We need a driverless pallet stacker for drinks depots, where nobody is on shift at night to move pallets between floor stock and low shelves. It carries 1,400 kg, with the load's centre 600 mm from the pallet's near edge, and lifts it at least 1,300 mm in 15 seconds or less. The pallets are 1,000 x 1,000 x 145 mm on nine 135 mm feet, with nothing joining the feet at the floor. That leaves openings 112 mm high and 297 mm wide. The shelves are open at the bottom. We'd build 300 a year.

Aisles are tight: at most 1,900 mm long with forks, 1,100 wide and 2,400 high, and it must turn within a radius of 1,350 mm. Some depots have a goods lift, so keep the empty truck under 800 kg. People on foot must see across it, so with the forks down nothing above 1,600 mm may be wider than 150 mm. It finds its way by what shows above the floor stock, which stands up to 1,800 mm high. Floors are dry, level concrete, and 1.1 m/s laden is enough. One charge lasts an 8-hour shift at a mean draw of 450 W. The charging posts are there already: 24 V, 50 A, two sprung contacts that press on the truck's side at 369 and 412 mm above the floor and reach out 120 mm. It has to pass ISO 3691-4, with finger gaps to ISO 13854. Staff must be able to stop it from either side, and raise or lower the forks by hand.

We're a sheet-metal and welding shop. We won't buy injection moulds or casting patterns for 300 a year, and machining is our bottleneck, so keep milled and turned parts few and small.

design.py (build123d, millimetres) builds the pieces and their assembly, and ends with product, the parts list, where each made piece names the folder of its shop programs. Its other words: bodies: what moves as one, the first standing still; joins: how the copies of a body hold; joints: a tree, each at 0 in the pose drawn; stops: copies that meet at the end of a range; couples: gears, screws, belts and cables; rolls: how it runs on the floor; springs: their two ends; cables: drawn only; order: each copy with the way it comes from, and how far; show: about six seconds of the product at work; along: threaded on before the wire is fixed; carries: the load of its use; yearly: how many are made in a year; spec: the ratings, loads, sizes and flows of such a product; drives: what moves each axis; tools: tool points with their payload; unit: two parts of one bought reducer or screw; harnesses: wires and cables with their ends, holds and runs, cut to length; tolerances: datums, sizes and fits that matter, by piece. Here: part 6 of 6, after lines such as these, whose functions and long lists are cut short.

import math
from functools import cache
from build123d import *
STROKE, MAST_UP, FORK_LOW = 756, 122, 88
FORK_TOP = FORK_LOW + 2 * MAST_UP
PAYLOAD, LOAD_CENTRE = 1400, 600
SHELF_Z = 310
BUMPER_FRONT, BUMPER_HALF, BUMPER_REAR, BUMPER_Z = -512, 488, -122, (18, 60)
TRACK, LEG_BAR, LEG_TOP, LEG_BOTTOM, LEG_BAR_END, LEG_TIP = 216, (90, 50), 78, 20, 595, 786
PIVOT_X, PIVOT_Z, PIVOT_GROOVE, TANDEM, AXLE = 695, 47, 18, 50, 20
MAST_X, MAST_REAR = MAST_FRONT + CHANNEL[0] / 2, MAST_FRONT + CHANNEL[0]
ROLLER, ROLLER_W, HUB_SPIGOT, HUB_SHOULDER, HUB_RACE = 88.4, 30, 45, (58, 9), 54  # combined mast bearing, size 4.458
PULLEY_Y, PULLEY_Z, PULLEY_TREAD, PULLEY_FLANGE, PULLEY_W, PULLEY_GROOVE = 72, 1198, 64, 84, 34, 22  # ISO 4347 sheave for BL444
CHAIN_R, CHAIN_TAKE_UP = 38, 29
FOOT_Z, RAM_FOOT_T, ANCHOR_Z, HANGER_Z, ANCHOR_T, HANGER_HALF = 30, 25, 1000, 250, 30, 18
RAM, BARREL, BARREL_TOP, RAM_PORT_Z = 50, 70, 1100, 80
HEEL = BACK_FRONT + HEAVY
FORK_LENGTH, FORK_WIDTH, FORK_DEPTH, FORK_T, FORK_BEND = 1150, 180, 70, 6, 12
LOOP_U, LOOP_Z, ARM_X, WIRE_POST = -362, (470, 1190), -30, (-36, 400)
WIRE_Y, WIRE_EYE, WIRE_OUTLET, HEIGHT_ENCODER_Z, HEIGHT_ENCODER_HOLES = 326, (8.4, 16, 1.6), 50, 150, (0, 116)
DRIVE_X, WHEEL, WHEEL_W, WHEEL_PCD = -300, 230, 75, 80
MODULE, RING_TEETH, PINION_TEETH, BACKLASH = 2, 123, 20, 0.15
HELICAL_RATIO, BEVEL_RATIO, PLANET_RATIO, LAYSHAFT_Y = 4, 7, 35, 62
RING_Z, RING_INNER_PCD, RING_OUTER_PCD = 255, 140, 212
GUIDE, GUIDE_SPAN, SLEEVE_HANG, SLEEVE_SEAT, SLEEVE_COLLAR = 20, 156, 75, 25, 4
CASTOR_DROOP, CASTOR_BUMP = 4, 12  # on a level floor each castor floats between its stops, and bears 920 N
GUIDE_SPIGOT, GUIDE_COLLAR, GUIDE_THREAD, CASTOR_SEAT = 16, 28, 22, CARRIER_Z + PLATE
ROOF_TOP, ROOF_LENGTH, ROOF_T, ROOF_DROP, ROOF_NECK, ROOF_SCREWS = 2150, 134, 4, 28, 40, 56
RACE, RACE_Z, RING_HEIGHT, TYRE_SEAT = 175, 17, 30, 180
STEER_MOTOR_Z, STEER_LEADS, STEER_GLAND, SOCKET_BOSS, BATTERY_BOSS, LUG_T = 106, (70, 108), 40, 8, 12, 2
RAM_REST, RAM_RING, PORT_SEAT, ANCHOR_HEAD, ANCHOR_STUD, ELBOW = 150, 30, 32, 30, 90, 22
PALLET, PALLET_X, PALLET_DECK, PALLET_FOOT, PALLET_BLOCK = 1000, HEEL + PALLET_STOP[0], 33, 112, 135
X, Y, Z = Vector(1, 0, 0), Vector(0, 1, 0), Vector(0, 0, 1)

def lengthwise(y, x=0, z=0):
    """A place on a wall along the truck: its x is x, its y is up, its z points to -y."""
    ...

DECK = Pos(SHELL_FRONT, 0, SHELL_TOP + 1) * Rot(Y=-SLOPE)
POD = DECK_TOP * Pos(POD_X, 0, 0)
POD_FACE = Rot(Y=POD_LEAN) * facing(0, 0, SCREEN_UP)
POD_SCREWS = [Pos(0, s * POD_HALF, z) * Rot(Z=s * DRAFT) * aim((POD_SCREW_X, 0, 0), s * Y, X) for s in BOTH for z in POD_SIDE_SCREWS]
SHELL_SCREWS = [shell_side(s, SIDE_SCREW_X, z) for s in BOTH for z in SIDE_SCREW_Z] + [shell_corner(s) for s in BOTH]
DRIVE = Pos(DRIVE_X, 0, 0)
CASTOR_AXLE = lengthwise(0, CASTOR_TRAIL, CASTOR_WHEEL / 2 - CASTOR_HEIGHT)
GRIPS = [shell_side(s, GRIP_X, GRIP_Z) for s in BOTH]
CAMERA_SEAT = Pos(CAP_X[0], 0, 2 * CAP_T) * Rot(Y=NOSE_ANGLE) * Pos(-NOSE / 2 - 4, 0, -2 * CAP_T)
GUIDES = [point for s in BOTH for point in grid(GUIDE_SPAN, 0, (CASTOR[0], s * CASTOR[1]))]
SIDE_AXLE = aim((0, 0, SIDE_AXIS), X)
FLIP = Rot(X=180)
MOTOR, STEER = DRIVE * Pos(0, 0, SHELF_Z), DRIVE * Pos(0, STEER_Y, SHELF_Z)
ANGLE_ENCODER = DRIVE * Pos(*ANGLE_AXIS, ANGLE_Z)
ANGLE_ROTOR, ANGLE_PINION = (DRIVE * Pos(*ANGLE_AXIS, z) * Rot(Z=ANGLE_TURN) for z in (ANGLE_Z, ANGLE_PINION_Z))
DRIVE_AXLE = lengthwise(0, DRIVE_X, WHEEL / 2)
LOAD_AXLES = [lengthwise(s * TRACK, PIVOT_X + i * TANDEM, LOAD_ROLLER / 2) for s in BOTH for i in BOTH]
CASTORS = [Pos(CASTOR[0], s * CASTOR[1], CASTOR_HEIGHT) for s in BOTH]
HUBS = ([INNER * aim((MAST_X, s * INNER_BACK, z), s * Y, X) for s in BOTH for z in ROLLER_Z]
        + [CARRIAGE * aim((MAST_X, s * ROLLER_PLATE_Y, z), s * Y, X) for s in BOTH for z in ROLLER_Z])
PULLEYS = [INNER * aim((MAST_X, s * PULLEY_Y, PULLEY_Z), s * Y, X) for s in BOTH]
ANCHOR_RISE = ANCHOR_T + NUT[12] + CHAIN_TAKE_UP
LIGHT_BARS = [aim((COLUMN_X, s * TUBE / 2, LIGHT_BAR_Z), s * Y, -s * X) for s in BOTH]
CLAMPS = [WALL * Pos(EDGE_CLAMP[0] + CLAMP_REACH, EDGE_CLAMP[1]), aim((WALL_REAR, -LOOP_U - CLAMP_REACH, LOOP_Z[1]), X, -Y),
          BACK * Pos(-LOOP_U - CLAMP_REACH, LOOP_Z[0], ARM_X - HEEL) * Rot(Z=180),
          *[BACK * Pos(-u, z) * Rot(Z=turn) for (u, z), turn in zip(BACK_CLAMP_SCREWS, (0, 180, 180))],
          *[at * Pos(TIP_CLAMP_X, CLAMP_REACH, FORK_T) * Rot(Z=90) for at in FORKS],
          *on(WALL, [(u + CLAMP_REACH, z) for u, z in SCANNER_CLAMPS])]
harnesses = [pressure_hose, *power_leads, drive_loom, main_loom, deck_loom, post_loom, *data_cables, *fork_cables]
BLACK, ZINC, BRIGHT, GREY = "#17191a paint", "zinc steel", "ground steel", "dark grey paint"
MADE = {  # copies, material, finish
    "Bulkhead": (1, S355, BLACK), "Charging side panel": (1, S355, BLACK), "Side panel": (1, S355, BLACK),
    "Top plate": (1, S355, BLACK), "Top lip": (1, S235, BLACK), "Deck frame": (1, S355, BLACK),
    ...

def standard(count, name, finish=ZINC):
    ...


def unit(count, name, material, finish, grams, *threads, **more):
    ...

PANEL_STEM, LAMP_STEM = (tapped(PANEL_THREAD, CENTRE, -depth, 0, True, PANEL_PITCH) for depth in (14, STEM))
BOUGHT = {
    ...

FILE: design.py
    "Indicator lamp": unit(2, "red LED indicator 24 V 1.5 W, 22 mm stem", "PC", "#f0452c plastic", 60, LAMP_STEM),
    "Antenna": unit(2, "Wi-Fi puck antenna, 22 mm stem, SMA socket", "ASA", "white plastic", 70, LAMP_STEM),
    "Pallet": unit(1, "plastic pallet 1000 x 1000 x 145", "HDPE", "#1663ad plastic", 14000, prop=True),
    "Cartons": unit(1, "cartons of drinks, wrapped in film", "card", "#d9733c paint", 700000, prop=True),

    # screws in metal go in with medium thread lock
    "Bumper screw": standard(4, "ISO4762 M10x20"), "Scanner screw": standard(4, "ISO4762 M5x18"),
    "Pivot set screw": standard(4, "ISO4026 M6x20"), "Castor screw": standard(8, "ISO4762 M8x20"),
    "Guide screw": standard(4, "ISO4762 M10x16"), "Drive plate screw": standard(6, "ISO4762 M12x35"),
    "Slewing ring screw": standard(8, "ISO4762 M10x25"), "Gearbox screw": standard(6, "ISO4762 M10x35"),
    "Wheel screw": standard(5, "ISO4762 M10x25"), "Motor screw": standard(4, "ISO4762 M8x25"),
    "Brake screw": standard(3, "ISO4762 M6x60"), "Encoder screw": standard(2, "ISO4762 M4x10"),
    "Steering screw": standard(4, "ISO4762 M6x20"), "Pinion screw": standard(1, "ISO4762 M5x12"),
    "Ram screw": standard(1, "ISO4762 M12x50"), "Barrel screw": standard(1, "ISO4762 M12x40"),
    "Anchor plate screw": standard(4, "ISO4762 M12x35"), "Pump screw": standard(4, "ISO4762 M8x16"),
    "Pump motor screw": standard(4, "ISO4762 M6x20"), "Tank screw": standard(2, "ISO4762 M6x14"),
    "Anchor lock nut": standard(4, "ISO4032 M12"), "Anchor nut": standard(4, "ISO4032 M12"),
    "Tip sensor screw": standard(4, "ISO4762 M4x14"), "Load switch screw": standard(2, "ISO4762 M4x20"),
    "Steering zero target": standard(1, "ISO4017 M6x10"), "Clamp screw": standard(10, "ISO4762 M5x8"),
    "Splitter screw": standard(2, "ISO4762 M4x20"), "Charging terminal nut": standard(2, "ISO4032 M6"),
    "Terminal nut": standard(11, "ISO4032 M8"), "Pump terminal nut": standard(2, "ISO4032 M8"),
    "Height encoder screw": standard(2, "ISO4762 M6x16"), "Post screw": standard(4, "ISO4762 M8x20"),
    "Draw-wire stud": standard(1, "ROD M8x60"), "Draw-wire nut": standard(3, "ISO4032 M8"),
    "Head cover screw": standard(4, "ISO7380 M4x8", "blackened steel"), "Spot bracket screw": standard(2, "ISO7380 M4x8", "blackened steel"),
    "Spotlight screw": standard(2, "ISO4762 M5x12"), "Light bar screw": standard(4, "ISO7380 M3x8", "blackened steel"),
    "Camera screw": standard(2, "ISO4762 M4x10"), "Jack stud": standard(3, "ROD M6x50"),
    "Jack nut": standard(3, "ISO4032 M6"), "Jack lock nut": standard(3, "ISO4032 M6"),
    "Lidar screw": standard(4, "ISO4762 M5x16"), "Roof screw": standard(2, "ISO4762 M4x14"),
    "Battery screw": standard(4, "ISO4762 M8x16"), "Charging block screw": standard(2, "ISO7380 M6x20", "blackened steel"),
    "Charging stud": standard(2, "ISO10642 M6x55"), "Charging bar screw": standard(2, "ISO10642 M6x12"),
    "Charging nut": standard(2, "ISO4032 M6"), "Driver plate screw": standard(4, "ISO4762 M6x20"),
    "Power unit screw": standard(16, "ISO4762 M5x10"), "Bus bar nut": standard(6, "ISO4032 M8"),
    "Control plate screw": standard(4, "ISO4762 M6x25"), "Control unit screw": standard(10, "ISO4762 M4x8"),
    "Board screw": standard(6, "ISO4762 M3x6"), "Shell screw": standard(6, "ISO7380 M6x12", "blackened steel"),
    "Deck screw": standard(4, "ISO7380 M5x10", "blackened steel"), "Pod foot screw": standard(2, "ISO7380 M5x14", "blackened steel"),
    "Pod screw": standard(4, "ISO7380 M4x8", "blackened steel"), "Screen nut": standard(4, "ISO4032 M4"),
    "End bracket screw": standard(2, "ISO4762 M5x12"), "Clinch nut": standard(2, "CLINCH M4"), "Charging insert": standard(2, "INSERT M6x8", "brass"),
    "Anchor plate dowel": standard(2, "ISO2338 12x40", BRIGHT), "Drive plate dowel": standard(2, "ISO2338 12x40", BRIGHT),
    "Holder screw": standard(16, "ISO4762 M5x16"), "Hoist hole screw": standard(2, "ISO4762 M8x12"),
    "Hose clip screw": standard(2, "ISO4762 M5x10"), "Load guard screw": standard(5, "ISO10642 M6x35"),
    "Charge fuse screw": standard(2, "ISO4762 M5x12"), "Charge fuse nut": standard(2, "ISO4032 M8"),
    "Steering encoder screw": standard(3, "ISO4762 M4x12"), "Encoder pinion screw": standard(1, "ISO4762 M4x10"),
}


def every(*names):
    """All copies of these pieces."""
    return [f"{name}-{k + 1}" for name in names for k in range({**MADE, **BOUGHT}[name][0])]


def some(name, *numbers):
    return [f"{name}-{k}" for k in numbers]


def pair(name, k):
    """The two copies that belong to number k of something else."""
    return some(name, 2 * k - 1, 2 * k)


def hubs(*numbers):
    """What stands still in these mast bearings."""
    return [copy for k in numbers for copy in (f"Roller hub-{k}", f"Side roller holder-{k}", *pair("Holder screw", k))]


# ---------------------------------------------------------------- bodies and joints

bodies = {
    "chassis": ["Bulkhead-1", "Energy chain-1"],  # the chain's other end rides with the carriage, and its bend half as far
    "drive head": every("Slewing bearing gear ring", "Traction gearbox", "Gearbox screw", "Steering zero target"),
    "drive wheel": every("Gearbox output", "Drive wheel hub", "Drive tyre", "Wheel screw"),
    "layshaft": every("Gearbox layshaft"),
    "traction rotor": every("Traction motor rotor", "Gearbox input", "Motor key", "Brake key", "Brake disc"),
    "steering rotor": every("Steering rotor"),
    "pinion": every("Steering shaft", "Steering pinion", "Pinion key", "Pinion washer", "Pinion screw"),
    "encoder pinion": every("Steering encoder shaft", "Encoder pinion", "Encoder key", "Encoder pinion washer", "Encoder pinion screw"),
    "inner mast": [*every("Inner mast rail", "Hoist hole screw", "Mast top bar", "Mast tie", "Pulley lug", "Pulley pin", "Pulley spacer", "Pulley shim", "Circlip",
                          "Pulley bearing inner ring", "Lift cylinder ram", "Ram screw"), *hubs(1, 2, 3, 4)],
    "carriage": [*every("Carriage plate", "Roller plate", "Heel stiffener", "Cable arm", "Chain hanger", "Fork", "Fork nose", "Fork rib", "Guard tube",
                        "Fork tip sensor", "Tip sensor screw", "Load switch", "Load switch screw", "Pallet stop", "Draw-wire stud", "Draw-wire nut", "Draw-wire eye",
                        "Load guard", "Load guard spacer", "Load guard screw"), *hubs(5, 6, 7, 8),
                 *[copy for name in ("Chain anchor", "Anchor lock nut", "Anchor nut") for copy in some(name, 3, 4)],
                 *every("Cable clamp")[2:], *every("Clamp screw")[2:8], "End bracket screw-2", *every("Sensor splitter", "Splitter screw"),
                 *every("Pallet", "Cartons")],  # the pallet stays on the floor for the forks' last 24 mm
}


def hinge(name, base, body, place, **more):
    return {"name": name, "type": "hinge", "on": base, "moves": body, "at": place.position, "axis": Plane(place).z_dir, **more}


def slide(name, base, body, at, travel, **more):
    return {"name": name, "type": "slide", "on": base, "moves": body, "at": at, "axis": Z, "range": travel, **more}


LIFT_RANGE = [-MAST_UP, STROKE - MAST_UP]
joints = [
    hinge("steering", "chassis", "drive head", DRIVE * Pos(0, 0, RING_Z + RACE_Z), range=[-90, 90]),
    hinge("traction", "drive head", "drive wheel", DRIVE_AXLE),
    hinge("layshaft", "drive head", "layshaft", DRIVE * Pos(0, LAYSHAFT_Y, WHEEL)),
    hinge("traction rotor", "chassis", "traction rotor", MOTOR),
    hinge("pinion", "chassis", "pinion", STEER),
    hinge("encoder pinion", "chassis", "encoder pinion", ANGLE_ENCODER),
    hinge("steering rotor", "chassis", "steering rotor", STEER * Pos(0, 0, STEER_MOTOR_Z)),
    slide("lift", "chassis", "inner mast", [MAST_X, 0, BARREL_TOP], LIFT_RANGE),
    slide("forks", "inner mast", "carriage", [MAST_X, 0, FORK_TOP], LIFT_RANGE),
]
wheels = [["traction", "Drive tyre-1"]]
for k, side, s in ((1, "near", -1), (2, "far", 1)):
    rollers = (2 * k - 1, 2 * k)
    bodies[f"{side} bogie"] = [*pair("Bogie link", k), *pair("Roller axle", k), *[c for r in rollers for name in ("Axle pin", "Load bearing inner ring", "Bearing shim") for c in pair(name, r)]]
    joints.append(hinge(f"{side} bogie", "chassis", f"{side} bogie", lengthwise(s * TRACK, PIVOT_X, PIVOT_Z), range=[-4, 4]))  # an uneven floor rocks it
    for r in rollers:
        bodies[f"load roller {r}"] = [f"Load roller-{r}", *pair("Load bearing outer ring", r)]
        joints.append(hinge(f"load roller {r}", f"{side} bogie", f"load roller {r}", LOAD_AXLES[r - 1]))
        wheels.append([f"load roller {r}", f"Load roller-{r}"])
    carrier, fork, wheel = (f"{side} castor {part}" for part in ("carrier", "fork", "wheel"))
    bodies[carrier] = [f"Castor carrier-{k}", f"Castor plate-{k}", *pair("Castor shim", k), *every("Castor screw")[4 * k - 4:4 * k],
                       *pair("Guide pin", k), *pair("Guide washer", k), *pair("Guide screw", k)]
    bodies[fork], bodies[wheel] = [f"Castor fork-{k}"], [f"Castor wheel-{k}"]
    joints += [slide(f"{side} castor spring", "chassis", carrier, CASTORS[k - 1].position, [-CASTOR_DROOP, CASTOR_BUMP], holds_by="load"),
               hinge(f"{side} castor swivel", carrier, fork, CASTORS[k - 1]),
               hinge(wheel, fork, wheel, CASTORS[k - 1] * CASTOR_AXLE)]
    wheels.append([wheel, f"Castor wheel-{k}"])
for k, at in enumerate(HUBS, 1):
    for name, place in (("Mast roller", at * Pos(0, 0, HUB_SHOULDER[1] + ROLLER_W / 2)), ("Side roller", at * SIDE_AXLE)):
        bodies[f"{name.lower()} {k}"] = some(name, k)
        joints.append(hinge(f"{name.lower()} {k}", "inner mast" if k < 5 else "carriage", f"{name.lower()} {k}", place))
for k, at in enumerate(PULLEYS, 1):
    bodies[f"chain pulley {k}"] = [f"Chain pulley-{k}", f"Pulley bearing outer ring-{k}"]
    joints.append(hinge(f"chain pulley {k}", "inner mast", f"chain pulley {k}", at))


def joined(how, many, to):
    """Joins the copies many, in equal shares, to the copies to."""
    return [[copy, to[k * len(to) // len(many)], how] for k, copy in enumerate(many)]


joins = [  # all welds are MAG
    *joined("weld", every("Charging side panel", "Side panel", "Top plate", "Shelf", "Tail lug", "Tie rail", "Leg bar", "Leg cheek", "Mast rib", "Ram foot"), ["Bulkhead-1"]),
    *[link for name in ("Shelf", "Skirt", "Top plate", "Top lip", "Tail lug") for link in joined("weld", every("Charging side panel", "Side panel"), every(name))],
    *joined("weld", every("Shell rail"), every("Charging side panel", "Side panel")),
    *joined("weld", every("Shelf", "Nose lug"), ["Skirt-1"]),
    *joined("weld", some("Leg cheek", 2, 3), ["Ram foot-1"]),
    *[link for a, b in (("Top lip", "Top plate"), ("Deck frame", "Top lip"), ("Corner lug", "Deck frame"), ("Battery tray", "Shelf"),
                        ("Recess wall", "Recess floor"), ("Leg cheek", "Leg bar"), ("Outer mast rail", "Leg bar"), ("Mast rib", "Outer mast rail"),
                        ("Bumper rim", "Bumper plate"), ("Recess wall", "Bumper plate"), ("Guide pin", "Castor carrier"), ("Inner mast rail", "Mast top bar"),
                        ("Inner mast rail", "Mast tie"), ("Pulley lug", "Mast top bar"), ("Fork rib", "Fork"), ("Fork nose", "Fork"), ("Pallet stop", "Fork"),
                        ("Column", "Post foot"), ("Column cap", "Column"), ("Post arm", "Column"), ("Head back", "Post arm")) for link in joined("weld", every(a), every(b))],
    *joined("weld", every("Roller hub"), every("Inner mast rail", "Roller plate")),  # in the rails the spigots are plug-welded and ground flush
    *joined("weld", every("Roller plate", "Heel stiffener", "Chain hanger", "Fork", "Fork rib", "Pallet stop"), ["Carriage plate-1"]),
    ["Cable arm-1", "Heel stiffener-2", "weld"],
    *joined("weld", every("Guard tube"), some("Fork rib", 2, 3)),
    *joined("weld", every("Head back", "Head floor", "Head lid", "Post cap"), ["Upper post-1"]),
    *joined("press", every("Axle pin"), every("Roller axle")),
    *joined("press", every("Load bearing outer ring"), every("Load roller")),
    *joined("press", every("Pulley bearing outer ring"), every("Chain pulley")),
    *joined("press", every("Anchor plate dowel", "Drive plate dowel"), every("Bulkhead", "Drive plate")),
    *joined("press", every("Block sleeve", "Contact sleeve"), ["Charging block-1"]),
    *joined("press", every("Charging insert"), ["Charging block-1"]),  # pressed in hot, so that the acetal flows into their knurl
    *joined("press", every("Clinch nut"), ["Head cover-1"]),
    *joined("press", every("Guide sleeve"), ["Shelf-1"]),
    *joined("snap", every("Shelf bush"), ["Shelf-1"]),
    *joined("snap", every("Cable bush"), ["Bulkhead-1"]),
    *joined("snap", every("Lead bush"), every("Head cover", "Upper post")),
    *joined("glue", every("Recessed grip"), ["Shell-1"]),
    ["Safety edge-1", "Bumper rim-1", "glue"],
    *joined("glue", every("Docking reflector", "Docking tag"), ["Charging side panel-1"]),
    *joined("glue", every("Light bar lens", "Screen glass"), every("Light bar", "Touchscreen")),  # as sold
    *joined("snap", every("Circlip"), every("Pulley pin")),
    *[["Pallet-1", fork, "rests"] for fork in every("Fork")],
    ["Cartons-1", "Pallet-1", "rests"],
]


# ---------------------------------------------------------------- order of assembly

def put(copies, way=None, travel=80):
    """One step; copies may be a piece's name, and way a direction or a path of several moves."""
    step = {"put": every(copies) if copies in list({**MADE, **BOUGHT}) else [copies] if isinstance(copies, str) else copies}
    if isinstance(way, list):
        return {**step, "path": way}
    return step if way is None else {**step, "from": way, "travel": travel}


def each(copies, places, travel=40):
    """A step for each copy, which comes in along the z of its place."""
    return [put(copy, Plane(at).z_dir, travel) for copy, at in zip(copies, places)]


def from_sides(name, travel=80):
    """The near copies from the near side, then the far ones."""
    copies = every(name)
    return [put(copies[:len(copies) // 2], -Y, travel), put(copies[len(copies) // 2:], Y, travel)]


def group(name, *steps):
    return {"group": name, "steps": list(steps)}


def pulley(k):
    """With its bearing pressed in."""
    at = PULLEYS[k - 1]
    return group(f"pulley {k}", put(f"Chain pulley-{k}"), put([f"Pulley bearing {ring} ring-{k}" for ring in ("inner", "outer")], -Plane(at).z_dir, 35),
                 *each(pair("Pulley spacer", k) + pair("Pulley shim", k), 2 * [at, at * FLIP]))


def fit_rollers(*numbers):
    """After welding and coating; the eccentrics are set to the measured width of the rails."""
    return [put(copies, Plane(HUBS[k - 1]).z_dir, 40) for k in numbers
            for copies in (some("Mast roller", k), [f"Side roller holder-{k}", f"Side roller-{k}"], pair("Holder screw", k))]


def fit_anchors(*numbers):
    return [*[put(f"@anchor {k}", Z, 60) for k in numbers], put(some("Anchor nut", *numbers), -Z, 25)]


DECK_UP, DECK_AFT, SCREEN_OUT = Plane(DECK).z_dir, Plane(DECK).x_dir, Plane(POD * POD_FACE).z_dir
CAMERA_UP, UNDER_DECK = Plane(CAMERA_SEAT).z_dir, [X * -100, Z * -100, X * -300]
order = [
    # the chassis is welded and coated
    *[group(f"leg {k}", put(f"Leg bar-{k}"), put(f"Leg cheek-{2 * k - 1}", -Y), put(f"Leg cheek-{2 * k}", Y)) for k in (1, 2)],
    put("Bulkhead"), put("@leg 1", X), put("@leg 2", X), put("Ram foot", Z), put("Outer mast rail", Z), *from_sides("Mast rib", 250),
    put("Tie rail", -X), put("Shelf", -X), put("Tail lug", -X), put("Charging side panel", -Y), put("Side panel", Y),
    put("Battery tray", -X, 400), put("Skirt", -X, 320), put("Nose lug", -Z), put("Top plate", Z), put("Top lip", -X), put("Deck frame", -X),
    put("Corner lug", -Z), put("Shell rail", -X),
    put("Guide sleeve", -Z, 330), put("Shelf bush-1", [Z * 90, X * -400]), put("Shelf bush-2", [Z * 90, X * -400]), put("Cable bush", X, 20),
    *[put(copies, [X * -70, Z * -280]) for copies in (["Cable clamp-1", *every("Scanner cable clamp"), "Hose clip-1"], [*some("Clamp screw", 1, 9, 10), "Hose clip screw-1"])],
    put("Hose clip-2", -X), put("Hose clip screw-2", -X),

    # passive wheels
    *[group(f"load roller {r}", put(f"Load roller-{r}"),
            *[put(copies, way, 20) for b, way in ((2 * r - 1, Y), (2 * r, -Y))
              for copies in ([f"Load bearing inner ring-{b}", f"Load bearing outer ring-{b}"], some("Bearing shim", b))]) for r in (1, 2, 3, 4)],
    *[group(f"bogie {k}", put(f"Bogie link-{2 * k}"), put(pair("Roller axle", k), -Y), put(f"@load roller {2 * k - 1}", -Y, 100), put(f"@load roller {2 * k}", -Y, 100),
            put(f"Bogie link-{2 * k - 1}", -Y), put(every("Axle pin")[4 * k - 4:4 * k], Z)) for k in (1, 2)],
    put("@bogie 1", X, 200), put("@bogie 2", X, 200), *from_sides("Bogie pivot", 130), put("Pivot set screw", Z, 30),
    *[group(f"castor {k}", put(f"Castor carrier-{k}"), put(pair("Guide pin", k), Z), *[put(shim, -Z) for shim in pair("Castor shim", k)[::-1]],
            put([f"Castor {part}-{k}" for part in ("plate", "fork", "wheel")], -Z),
            *[put(every("Castor screw")[4 * k - 4 + i:4 * k:2], [Z * -20.5, way * 60]) for i, way in enumerate((-Y, Y))], put(pair("Castor spring", k), Z, 180)) for k in (1, 2)],
    put("@castor 1", -Z, 340), put("@castor 2", -Z, 340), put("Guide washer", Z), put("Guide screw", Z),

    # mast and carriage
    pulley(1), pulley(2),
    *[group(f"anchor {k}", put(f"Chain anchor-{k}"), put(f"Anchor lock nut-{k}", -Z)) for k in (1, 2, 3, 4)],
    *[group(f"rib {k}", put(f"Fork rib-{k + 1}"), put(f"Guard tube-{k}", -Z)) for k in (1, 2)],
    *[group(f"fork {k}", put(f"Fork-{k}"), put(f"@rib {k}", -Z), put(f"Fork rib-{3 * k - 2}", -Z), put(f"Fork nose-{k}", -Z)) for k in (1, 2)],
    group("carriage", put("Carriage plate"), put("Chain hanger", -X), put("Roller plate", -X), put("Heel stiffener", -X), put("Cable arm", Y),
          *each(every("Roller hub")[4:], HUBS[4:], 20), put("@fork 1", X), put("@fork 2", X), put("Pallet stop", Z),
          *fit_rollers(5, 6, 7, 8), *fit_anchors(3, 4),
          put("Fork tip sensor", -Z), put("Tip sensor screw", -Z), put("Load switch", X), put("Load switch screw", X),
          put("Sensor splitter", X), put("Splitter screw", X), *each(every("Cable clamp")[2:], CLAMPS[2:]), *each(every("Clamp screw")[2:8], CLAMPS[2:]),
          put("Draw-wire stud", Y), put("Draw-wire nut-1", Y), put("Draw-wire nut-2", Y)),
    group("cylinder", put(every("Lift cylinder barrel", "Lift cylinder ram")), put("Anchor plate", -Z, 1000), *fit_anchors(1, 2)),
    group("mast", put("Mast top bar"), put("Pulley lug", -Z), put("Inner mast rail", -Z), put("Mast tie", -X),
          *each(every("Roller hub")[:4], HUBS, 20), *fit_rollers(1, 2, 3, 4),
          put("@pulley 1", X, 100), put("@pulley 2", X, 100), put("Pulley pin-1", [Y * 72, X * 100]), put("Pulley pin-2", [Y * -70, X * 100]),
          *[put(copies, [Y * -10, X * 100]) for copies in (some("Pulley shim", 5, 8), some("Circlip", 1, 4))],
          *[put(copies, [Y * 10, X * 100]) for copies in (some("Pulley shim", 6, 7), some("Circlip", 2, 3))],
          put("@cylinder", X, 160), put("Ram screw", Z), put("@carriage", -Z, 720)),
    put("@mast", Z, 1260), put("Anchor plate screw", -X), put("Anchor plate dowel", -X), put("Barrel screw", -Z, 40), *from_sides("Hoist hole screw"),
    put("Lift limit switch", Y, 30), put("Switch lock nut-2", Y, 50), put("Burst valve", [X * -90, Z * -120]),
    put("Mast low switch", [X * -40, Z * 60, X * -400]), put("Switch lock nut-3", [X * -40, Z * 60, X * -400]),
    put("Fork height encoder", X), put("Height encoder screw", X), put("Draw-wire eye", Y), put("Draw-wire nut-3", Y),
    put("Cable clamp-2", X), put("Clamp screw-2", X), put("Energy chain", [X * 5, Y * 80]), put("End bracket screw", X, 30),

    # drive module
    group("drive module", put(every("Traction gearbox", "Gearbox input", "Gearbox layshaft", "Gearbox output")),
          put(every("Slewing bearing inner ring", "Slewing bearing gear ring"), Z), put("Gearbox screw", Z), put("Steering zero target", Z),
          put(every("Drive wheel hub", "Drive tyre"), -Y, 170), put("Wheel screw", -Y), put("Drive plate", Z), put("Slewing ring screw", Z),
          put(every("Steering gearbox", "Steering motor", "Steering rotor", "Steering shaft"), Z), put("Steering screw", Z, 250), put("Pinion key", X, 10),
          put("Steering pinion", -Z), put("Pinion washer", -Z), put("Pinion screw", -Z), put("Steering zero switch", Z), put("Switch lock nut-1", Z),
          put(every("Steering encoder", "Steering encoder shaft"), Z), put("Steering encoder screw", -Z), put("Encoder key", Plane(ANGLE_ROTOR).x_dir, 8),
          put("Encoder pinion", -Z), put("Encoder pinion washer", -Z), put("Encoder pinion screw", -Z)),
    put("@drive module", -Z, 560), put("Drive plate screw", [Z * 300, X * -350]), put("Drive plate dowel", [Z * 300, X * -350]),
    group("traction motor", put(every("Traction motor stator", "Traction motor rotor")), put(every("Motor key", "Brake key"), X, 10),
          put(every("Brake body", "Brake disc"), Z), put("Brake screw", Z), put("Traction encoder", Z), put("Encoder screw", Z)),
    put("@traction motor", [Z * 135, X * -320]), put("Motor screw", [Z * 320, X * -300]),

    # hydraulics
    group("power pack", put("Pump manifold"), put("Pump motor", Z), put("Pump motor screw", Z, 220), put("Oil tank", -Z), *from_sides("Tank screw")),
    put("@power pack", -X, 400), put("Pump screw", -X, 400), put("Pump elbow", [Y * 60, X * -400]),
    put("Hose end-1", [Y * -12, Z * -100]), put("Hose end-2", [Z * -12, Y * 40, X * -400]),

    # supply and controls
    put(every("Indicator lamp", "Antenna"), Z), put("Top panel nut", [Z * -180, X * -400]),
    put("Driver plate", -X, 400), put("Driver plate screw", -X),
    put(every("Traction driver", "Steering driver", "Minus bar", "Main fuse", "Main contactor", "Pump contactor", "Steering fuse"), -X, 400),
    put("Power unit screw", -X), put(every("Fuse bar", "Distribution bar"), -X), put("Bus bar nut", -X),
    put("Charge fuse", [X * -10, Y * 20, X * -400]), put("Charge fuse screw", -X),
    group("controls", put("Control plate"), put(every("Navigation computer", "Ethernet switch", "Safety controller", "DC converter"), -X),
          put("Control unit screw", -X), put("Board standoff", -X), put("IO board", -X), put("Board screw", -X)),
    put("Control plate spacer", UNDER_DECK), put("@controls", UNDER_DECK), put("Control plate screw", UNDER_DECK),

    # bumper, scanners and charging contacts
    group("bumper", put("Bumper plate"), put("Bumper rim", -Z), put("Recess wall", Z), put("Recess floor", Z), put("Safety edge", -Z)),
    put("@bumper", -Z, 200), put("Bumper screw", -Z),
    *[put([f"{name}-{k}" for name in ("Safety scanner", "Scanner window", "Scanner cap", "Scanner lamp")], way, 140) for k, way in ((1, -Y), (2, Y))], put("Scanner screw", -Z),
    group("charger", put("Charging block"), put(every("Block sleeve", "Contact sleeve", "Charging insert"), -Y), put("Charging bar", -Y), put(every("Charging stud", "Charging bar screw"), -Y), put("Charging nut", Y)),
    put("@charger", -Y), put("Charging block screw", -Y), put(every("Docking reflector", "Docking tag"), -Y),
    put(every("Terminal nut", "Pump terminal nut", "Charge fuse nut"), -X), put("Charging terminal nut", [Y * 20, X * -90, Z * 30, X * -180]),

    # sensor post
    group("lidar", put("Levelling plate"), put("Jack stud", Z), put("Jack nut", -Z), put(every("Navigation lidar", "Lidar window", "Lidar display"), Z),
          put("Lidar screw", -Z), put("Roof", X, 160), put("Roof screw", X)),
    group("head cover", put("Head cover"), put("Clinch nut", X)),
    group("post", put("Post foot"), put("Column", Z), put("Column cap", Z), put("Post arm", -X), put("Head back", -X), put("Upper post", -X),
          put("Head floor", -Z), put("Head lid", -X), put("Post cap", Z), put("Buzzer", -Z), put("@head cover", -X, 120), *from_sides("Head cover screw"),
          put("Lead bush", -X, 10),
          put("Spotlight bracket", -X), put("Spot bracket screw", -X), put(every("Spotlight", "Spotlight lens"), -X), *from_sides("Spotlight screw"),
          *each([[f"Light bar-{k}", f"Light bar lens-{k}"] for k in (1, 2)], LIGHT_BARS), *from_sides("Light bar screw"),
          put("Depth camera", -CAMERA_UP, 20), put("Camera screw", CAMERA_UP), put("@lidar", Z), put("Jack lock nut", -Z)),
    put("@post", Z), put("Post screw", Z),

    # battery and covers
    put("Battery", -X, 400), put("Battery screw", -X, 400),
    group("deck", put("Deck"), *[put([f"Emergency stop body-{k}", f"Emergency stop head-{k}"], DECK_UP) for k in (1, 2)],
          put(every("Lit button", "Steel button", "Key switch"), DECK_UP), put("Deck panel nut", -DECK_UP)),
    put("@deck", DECK_UP), put("Deck screw", DECK_UP, 20), put("Pod back", DECK_UP), put("Pod foot screw", DECK_UP, 20),
    group("screen", put("Screen pod"), put(every("Touchscreen", "Screen glass"), SCREEN_OUT), put("Screen nut", -SCREEN_OUT, 30)),

    put("@screen", [DECK_AFT * -35, DECK_UP * 20, DECK_AFT * -220]), *each(every("Pod washer", "Pod screw"), [POD * at for at in 2 * POD_SCREWS], 12),
    group("shell", put("Shell"), *each(every("Recessed grip"), GRIPS)),
    put("@shell", [DECK_AFT * -270, X * -100]), *each(every("Shell sleeve", "Shell washer", "Shell screw"), 3 * SHELL_SCREWS),
    put("Load guard spacer", X), put("Load guard", X), put("Load guard screw", X),
    put("Pallet", X, 1200), put("Cartons", Z),
]


def chain(y):
    """A BL444 leaf chain (ISO 4347 LH0844) of 85 pitches, with inner links at both ends, from the chassis over a pulley to the carriage."""
    head, top = ANCHOR_RISE + ANCHOR_HEAD, PULLEY_Z + MAST_UP
    return {"d": 12, "finish": "blackened steel", "through": [
        ["chassis", [MAST_X - CHAIN_R, y, ANCHOR_Z + head], Z], ["inner mast", [MAST_X - CHAIN_R, y, top], Z],
        ["inner mast", [MAST_X, y, top + CHAIN_R], X], ["inner mast", [MAST_X + CHAIN_R, y, top], -Z],
        ["carriage", [MAST_X + CHAIN_R, y, HANGER_Z + 2 * MAST_UP + head], -Z]]}


DRAW_WIRE = {"d": 0.8, "finish": "stainless steel", "through": [
    ["chassis", [WIRE_POST[0], WIRE_Y, HEIGHT_ENCODER_Z + WIRE_OUTLET], Z], ["carriage", [WIRE_POST[0], WIRE_Y, WIRE_POST[1] + 2 * MAST_UP - WIRE_EYE[1] / 2], Z]]}

product = {
    "name": "Autonomous pallet stacker forklift AGV robot",
    "yearly": 300,
    "pieces": {**{name: {"folder": name.lower().replace(" ", "_"), "material": material, "finish": finish} for name, (_, material, finish) in MADE.items()},
               **{name: entry for name, (_, entry) in BOUGHT.items()}},
    "bodies": bodies,
    "joins": joins,
    "joints": joints,
    "stops": [*[{"joint": "lift", "at": end, "between": ["Lift cylinder ram-1", "Lift cylinder barrel-1"]} for end in LIFT_RANGE],
              *[{"joint": f"{side} castor spring", "at": -CASTOR_DROOP, "between": [f"Guide washer-{k}", "Shelf-1"]} for k, side in ((1, "near"), (3, "far"))],
              *[{"joint": f"{side} castor spring", "at": CASTOR_BUMP, "between": [f"Guide pin-{k}", f"Guide sleeve-{k}"]} for k, side in ((1, "near"), (3, "far"))]],
    "couples": [
        {"follows": "pinion", "drive": "steering", "ratio": -RING_TEETH / PINION_TEETH, "between": ["Steering pinion-1", "Slewing bearing gear ring-1"]},
        {"follows": "encoder pinion", "drive": "steering", "ratio": -RING_TEETH / PINION_TEETH, "between": ["Encoder pinion-1", "Slewing bearing gear ring-1"]},
        {"follows": "steering rotor", "drive": "pinion", "ratio": PLANET_RATIO, "between": ["Steering rotor-1", "Steering shaft-1"], "unit": True},
        {"follows": "layshaft", "drive": "traction", "ratio": BEVEL_RATIO, "between": ["Gearbox layshaft-1", "Gearbox output-1"], "unit": True},
        {"follows": "traction rotor", "drive": "layshaft", "ratio": -HELICAL_RATIO, "between": ["Gearbox input-1", "Gearbox layshaft-1"],
         "unit": True},  # steering also turns the rotor by its own angle, which the driver makes up for
        {"follows": "forks", "drive": "lift", "ratio": 1, "cable": True},  # by the two leaf chains
    ],
    "springs": [{"copy": f"Castor spring-{k}", "from": ["chassis", [x, y, SHELF_Z - SLEEVE_COLLAR]],
                 "to": [f"{'near' if y < 0 else 'far'} castor carrier", [x, y, CASTOR_SEAT]]} for k, (x, y) in enumerate(GUIDES, 1)],
    "rolls": {"along": -X, "wheels": wheels, "driven_by": "traction"},  # laden, it creeps over floor steps of 2 mm, and takes 5 mm at 0.3 m/s or more
    "drives": [
        {"joint": "traction", "by": ["Traction motor stator-1", "Traction motor rotor-1"], "rated": 125, "peak": 330, "speed": 643, "brake": True, "with": "steering"},
        {"joint": "steering", "by": ["Steering motor-1", "Steering rotor-1"], "rated": 240, "peak": 480, "speed": 83},
        {"joint": "lift", "by": ["Lift cylinder barrel-1", "Lift cylinder ram-1"], "rated": 32000, "peak": 35000, "speed": 58,
         "brake": True},
    ],
    "tools": [{"on": "Fork-1", "at": [PALLET_X + LOAD_CENTRE, -TRACK, FORK_TOP], "payload_kg": PAYLOAD / 2},
              {"on": "Fork-2", "at": [PALLET_X + LOAD_CENTRE, TRACK, FORK_TOP], "payload_kg": PAYLOAD / 2}],
    "carries": [{"on": every("Fork"), "newtons": round(9.81 * PAYLOAD)}],
    # Oil: tank, pump, check valve, hose, burst valve, ram; back through holding valve and lowering valve, either of which holds the load.
    #   Rated load asks 168 bar, and the relief valve opens at 190.
    # Rails
    #   B+     24 V from the battery's power port, fuse 150 A, main contactor: traction driver 70 A, pump contactor 125 A while lifting,
    #          steering driver 20 A behind a 25 A fuse (battery lead, bus bars, return and supply leads)
    #   FEED   24 V from the battery's 10 A port, through the key switch to the converter (deck loom)
    #   +24V   five outputs of the converter, 4 A each: board, safety controller, Ethernet switch, computer, and the drivers' logic, which also
    #          precharges their DC links before the main contactor closes (main loom)
    #   GND    the converter's 0 V, joined to B- at one place, the minus bar's tab (main loom)
    #   V24    on the board, fuse 2 A: lamps, buzzer, buttons and switches; +5V from it for the board's controller
    #   SAFE_UP, SAFE_DOWN  +24V through two relays of the safety controller: pump contactor 0.5 A, lowering valve 0.9 A; the board switches their minus
    #   HOLD   24 V from the safety controller, which switches both poles, straight to the holding valve, 0.7 A (main loom)
    #   CHARGE from the side contacts through a 63 A fuse to the battery's port, 50 A, which the computer switches on once docked (charge lead and feed)
    # Traction driver: motor (phase leads) and its encoder (drive loom). Steering driver: motor and encoder (drive loom).
    # Brake: the safety controller switches its plus and the traction driver its minus, so that either closes it (main loom). It gives 336 N m at the wheel.
    # Safety controller: stop buttons, RESET, RAISE and LOWER (deck loom); scanners, safety edge, speed encoder, steering encoder, mast low switch,
    #   fork height, fork tip sensors and both contactors' mirror contacts (main loom).
    #   It takes the steering angle from the safety encoder on the steered ring, and stops the truck if the steering driver reports one that is a degree off.
    #   It chooses the scanners' fields by speed, direction and steering angle, with a narrow one for docking, and one beside mast and load for hoisting
    #   at a standstill. It permits 0.6 m/s beyond 15 degrees of steering, and 0.3 m/s forks first or with the forks above 640 mm.
    #   It gives SAFE_UP only while RAISE is held or the computer asks to lift, and SAFE_DOWN and HOLD only while LOWER is held or the computer asks to lower.
    #   A scanner, or a tip sensor when the forks lead, drops all three at once and has the traction driver stop on a ramp;
    #   then torque is taken off and the brake closes.
    #   A stop button, the edge or a pump contactor that stays shut also drops the main contactor, until RESET is pressed with both mirror contacts closed.
    #   The two valves take turns at opening first; if the forks then sink, the other one leaks, and the hoist is locked.
    # Board: lowering valve, pump contactor, steering zero and fork height (main loom); buttons, indicators and lift limit (deck loom);
    #   spotlight, light bars and buzzer (post loom); tip sensors and load switch (fork cable).
    # CAN runs from the battery through safety controller, board, steering driver and traction driver to the computer (main loom); battery and computer terminate it.
    # Ethernet switch: computer (computer link), and with power lidar (post loom), camera (camera lead) and screen (screen link).
    "harnesses": harnesses,
    "cables": [chain(-PULLEY_Y), chain(PULLEY_Y), DRAW_WIRE],  # two are bought leaf chains, pinned to their anchors once the mast stands
    "order": order,
    "tolerances": {"together": [["Bulkhead", "Anchor plate"], ["Shelf", "Drive plate"]]},  # the dowels' holes are reamed through both once the screws are tight
    "show": [{"move": {"traction": 300}, "seconds": 1.5}, {"move": {"steering": 90}, "seconds": 1.1}, {"move": {"steering": 0}, "seconds": 1.1},
             {"move": {"lift": LIFT_RANGE[1]}, "seconds": 2.5}, {"move": {"traction": 0}, "seconds": 1.5}, {"move": {"lift": 0}, "seconds": 2}],
    "spec": {"grams": 700000,
             "size": [HEEL + FORK_LENGTH - BUMPER_FRONT, None, ROOF_TOP], "volts": 24, "watts": 450, "run_hours": 8},
}
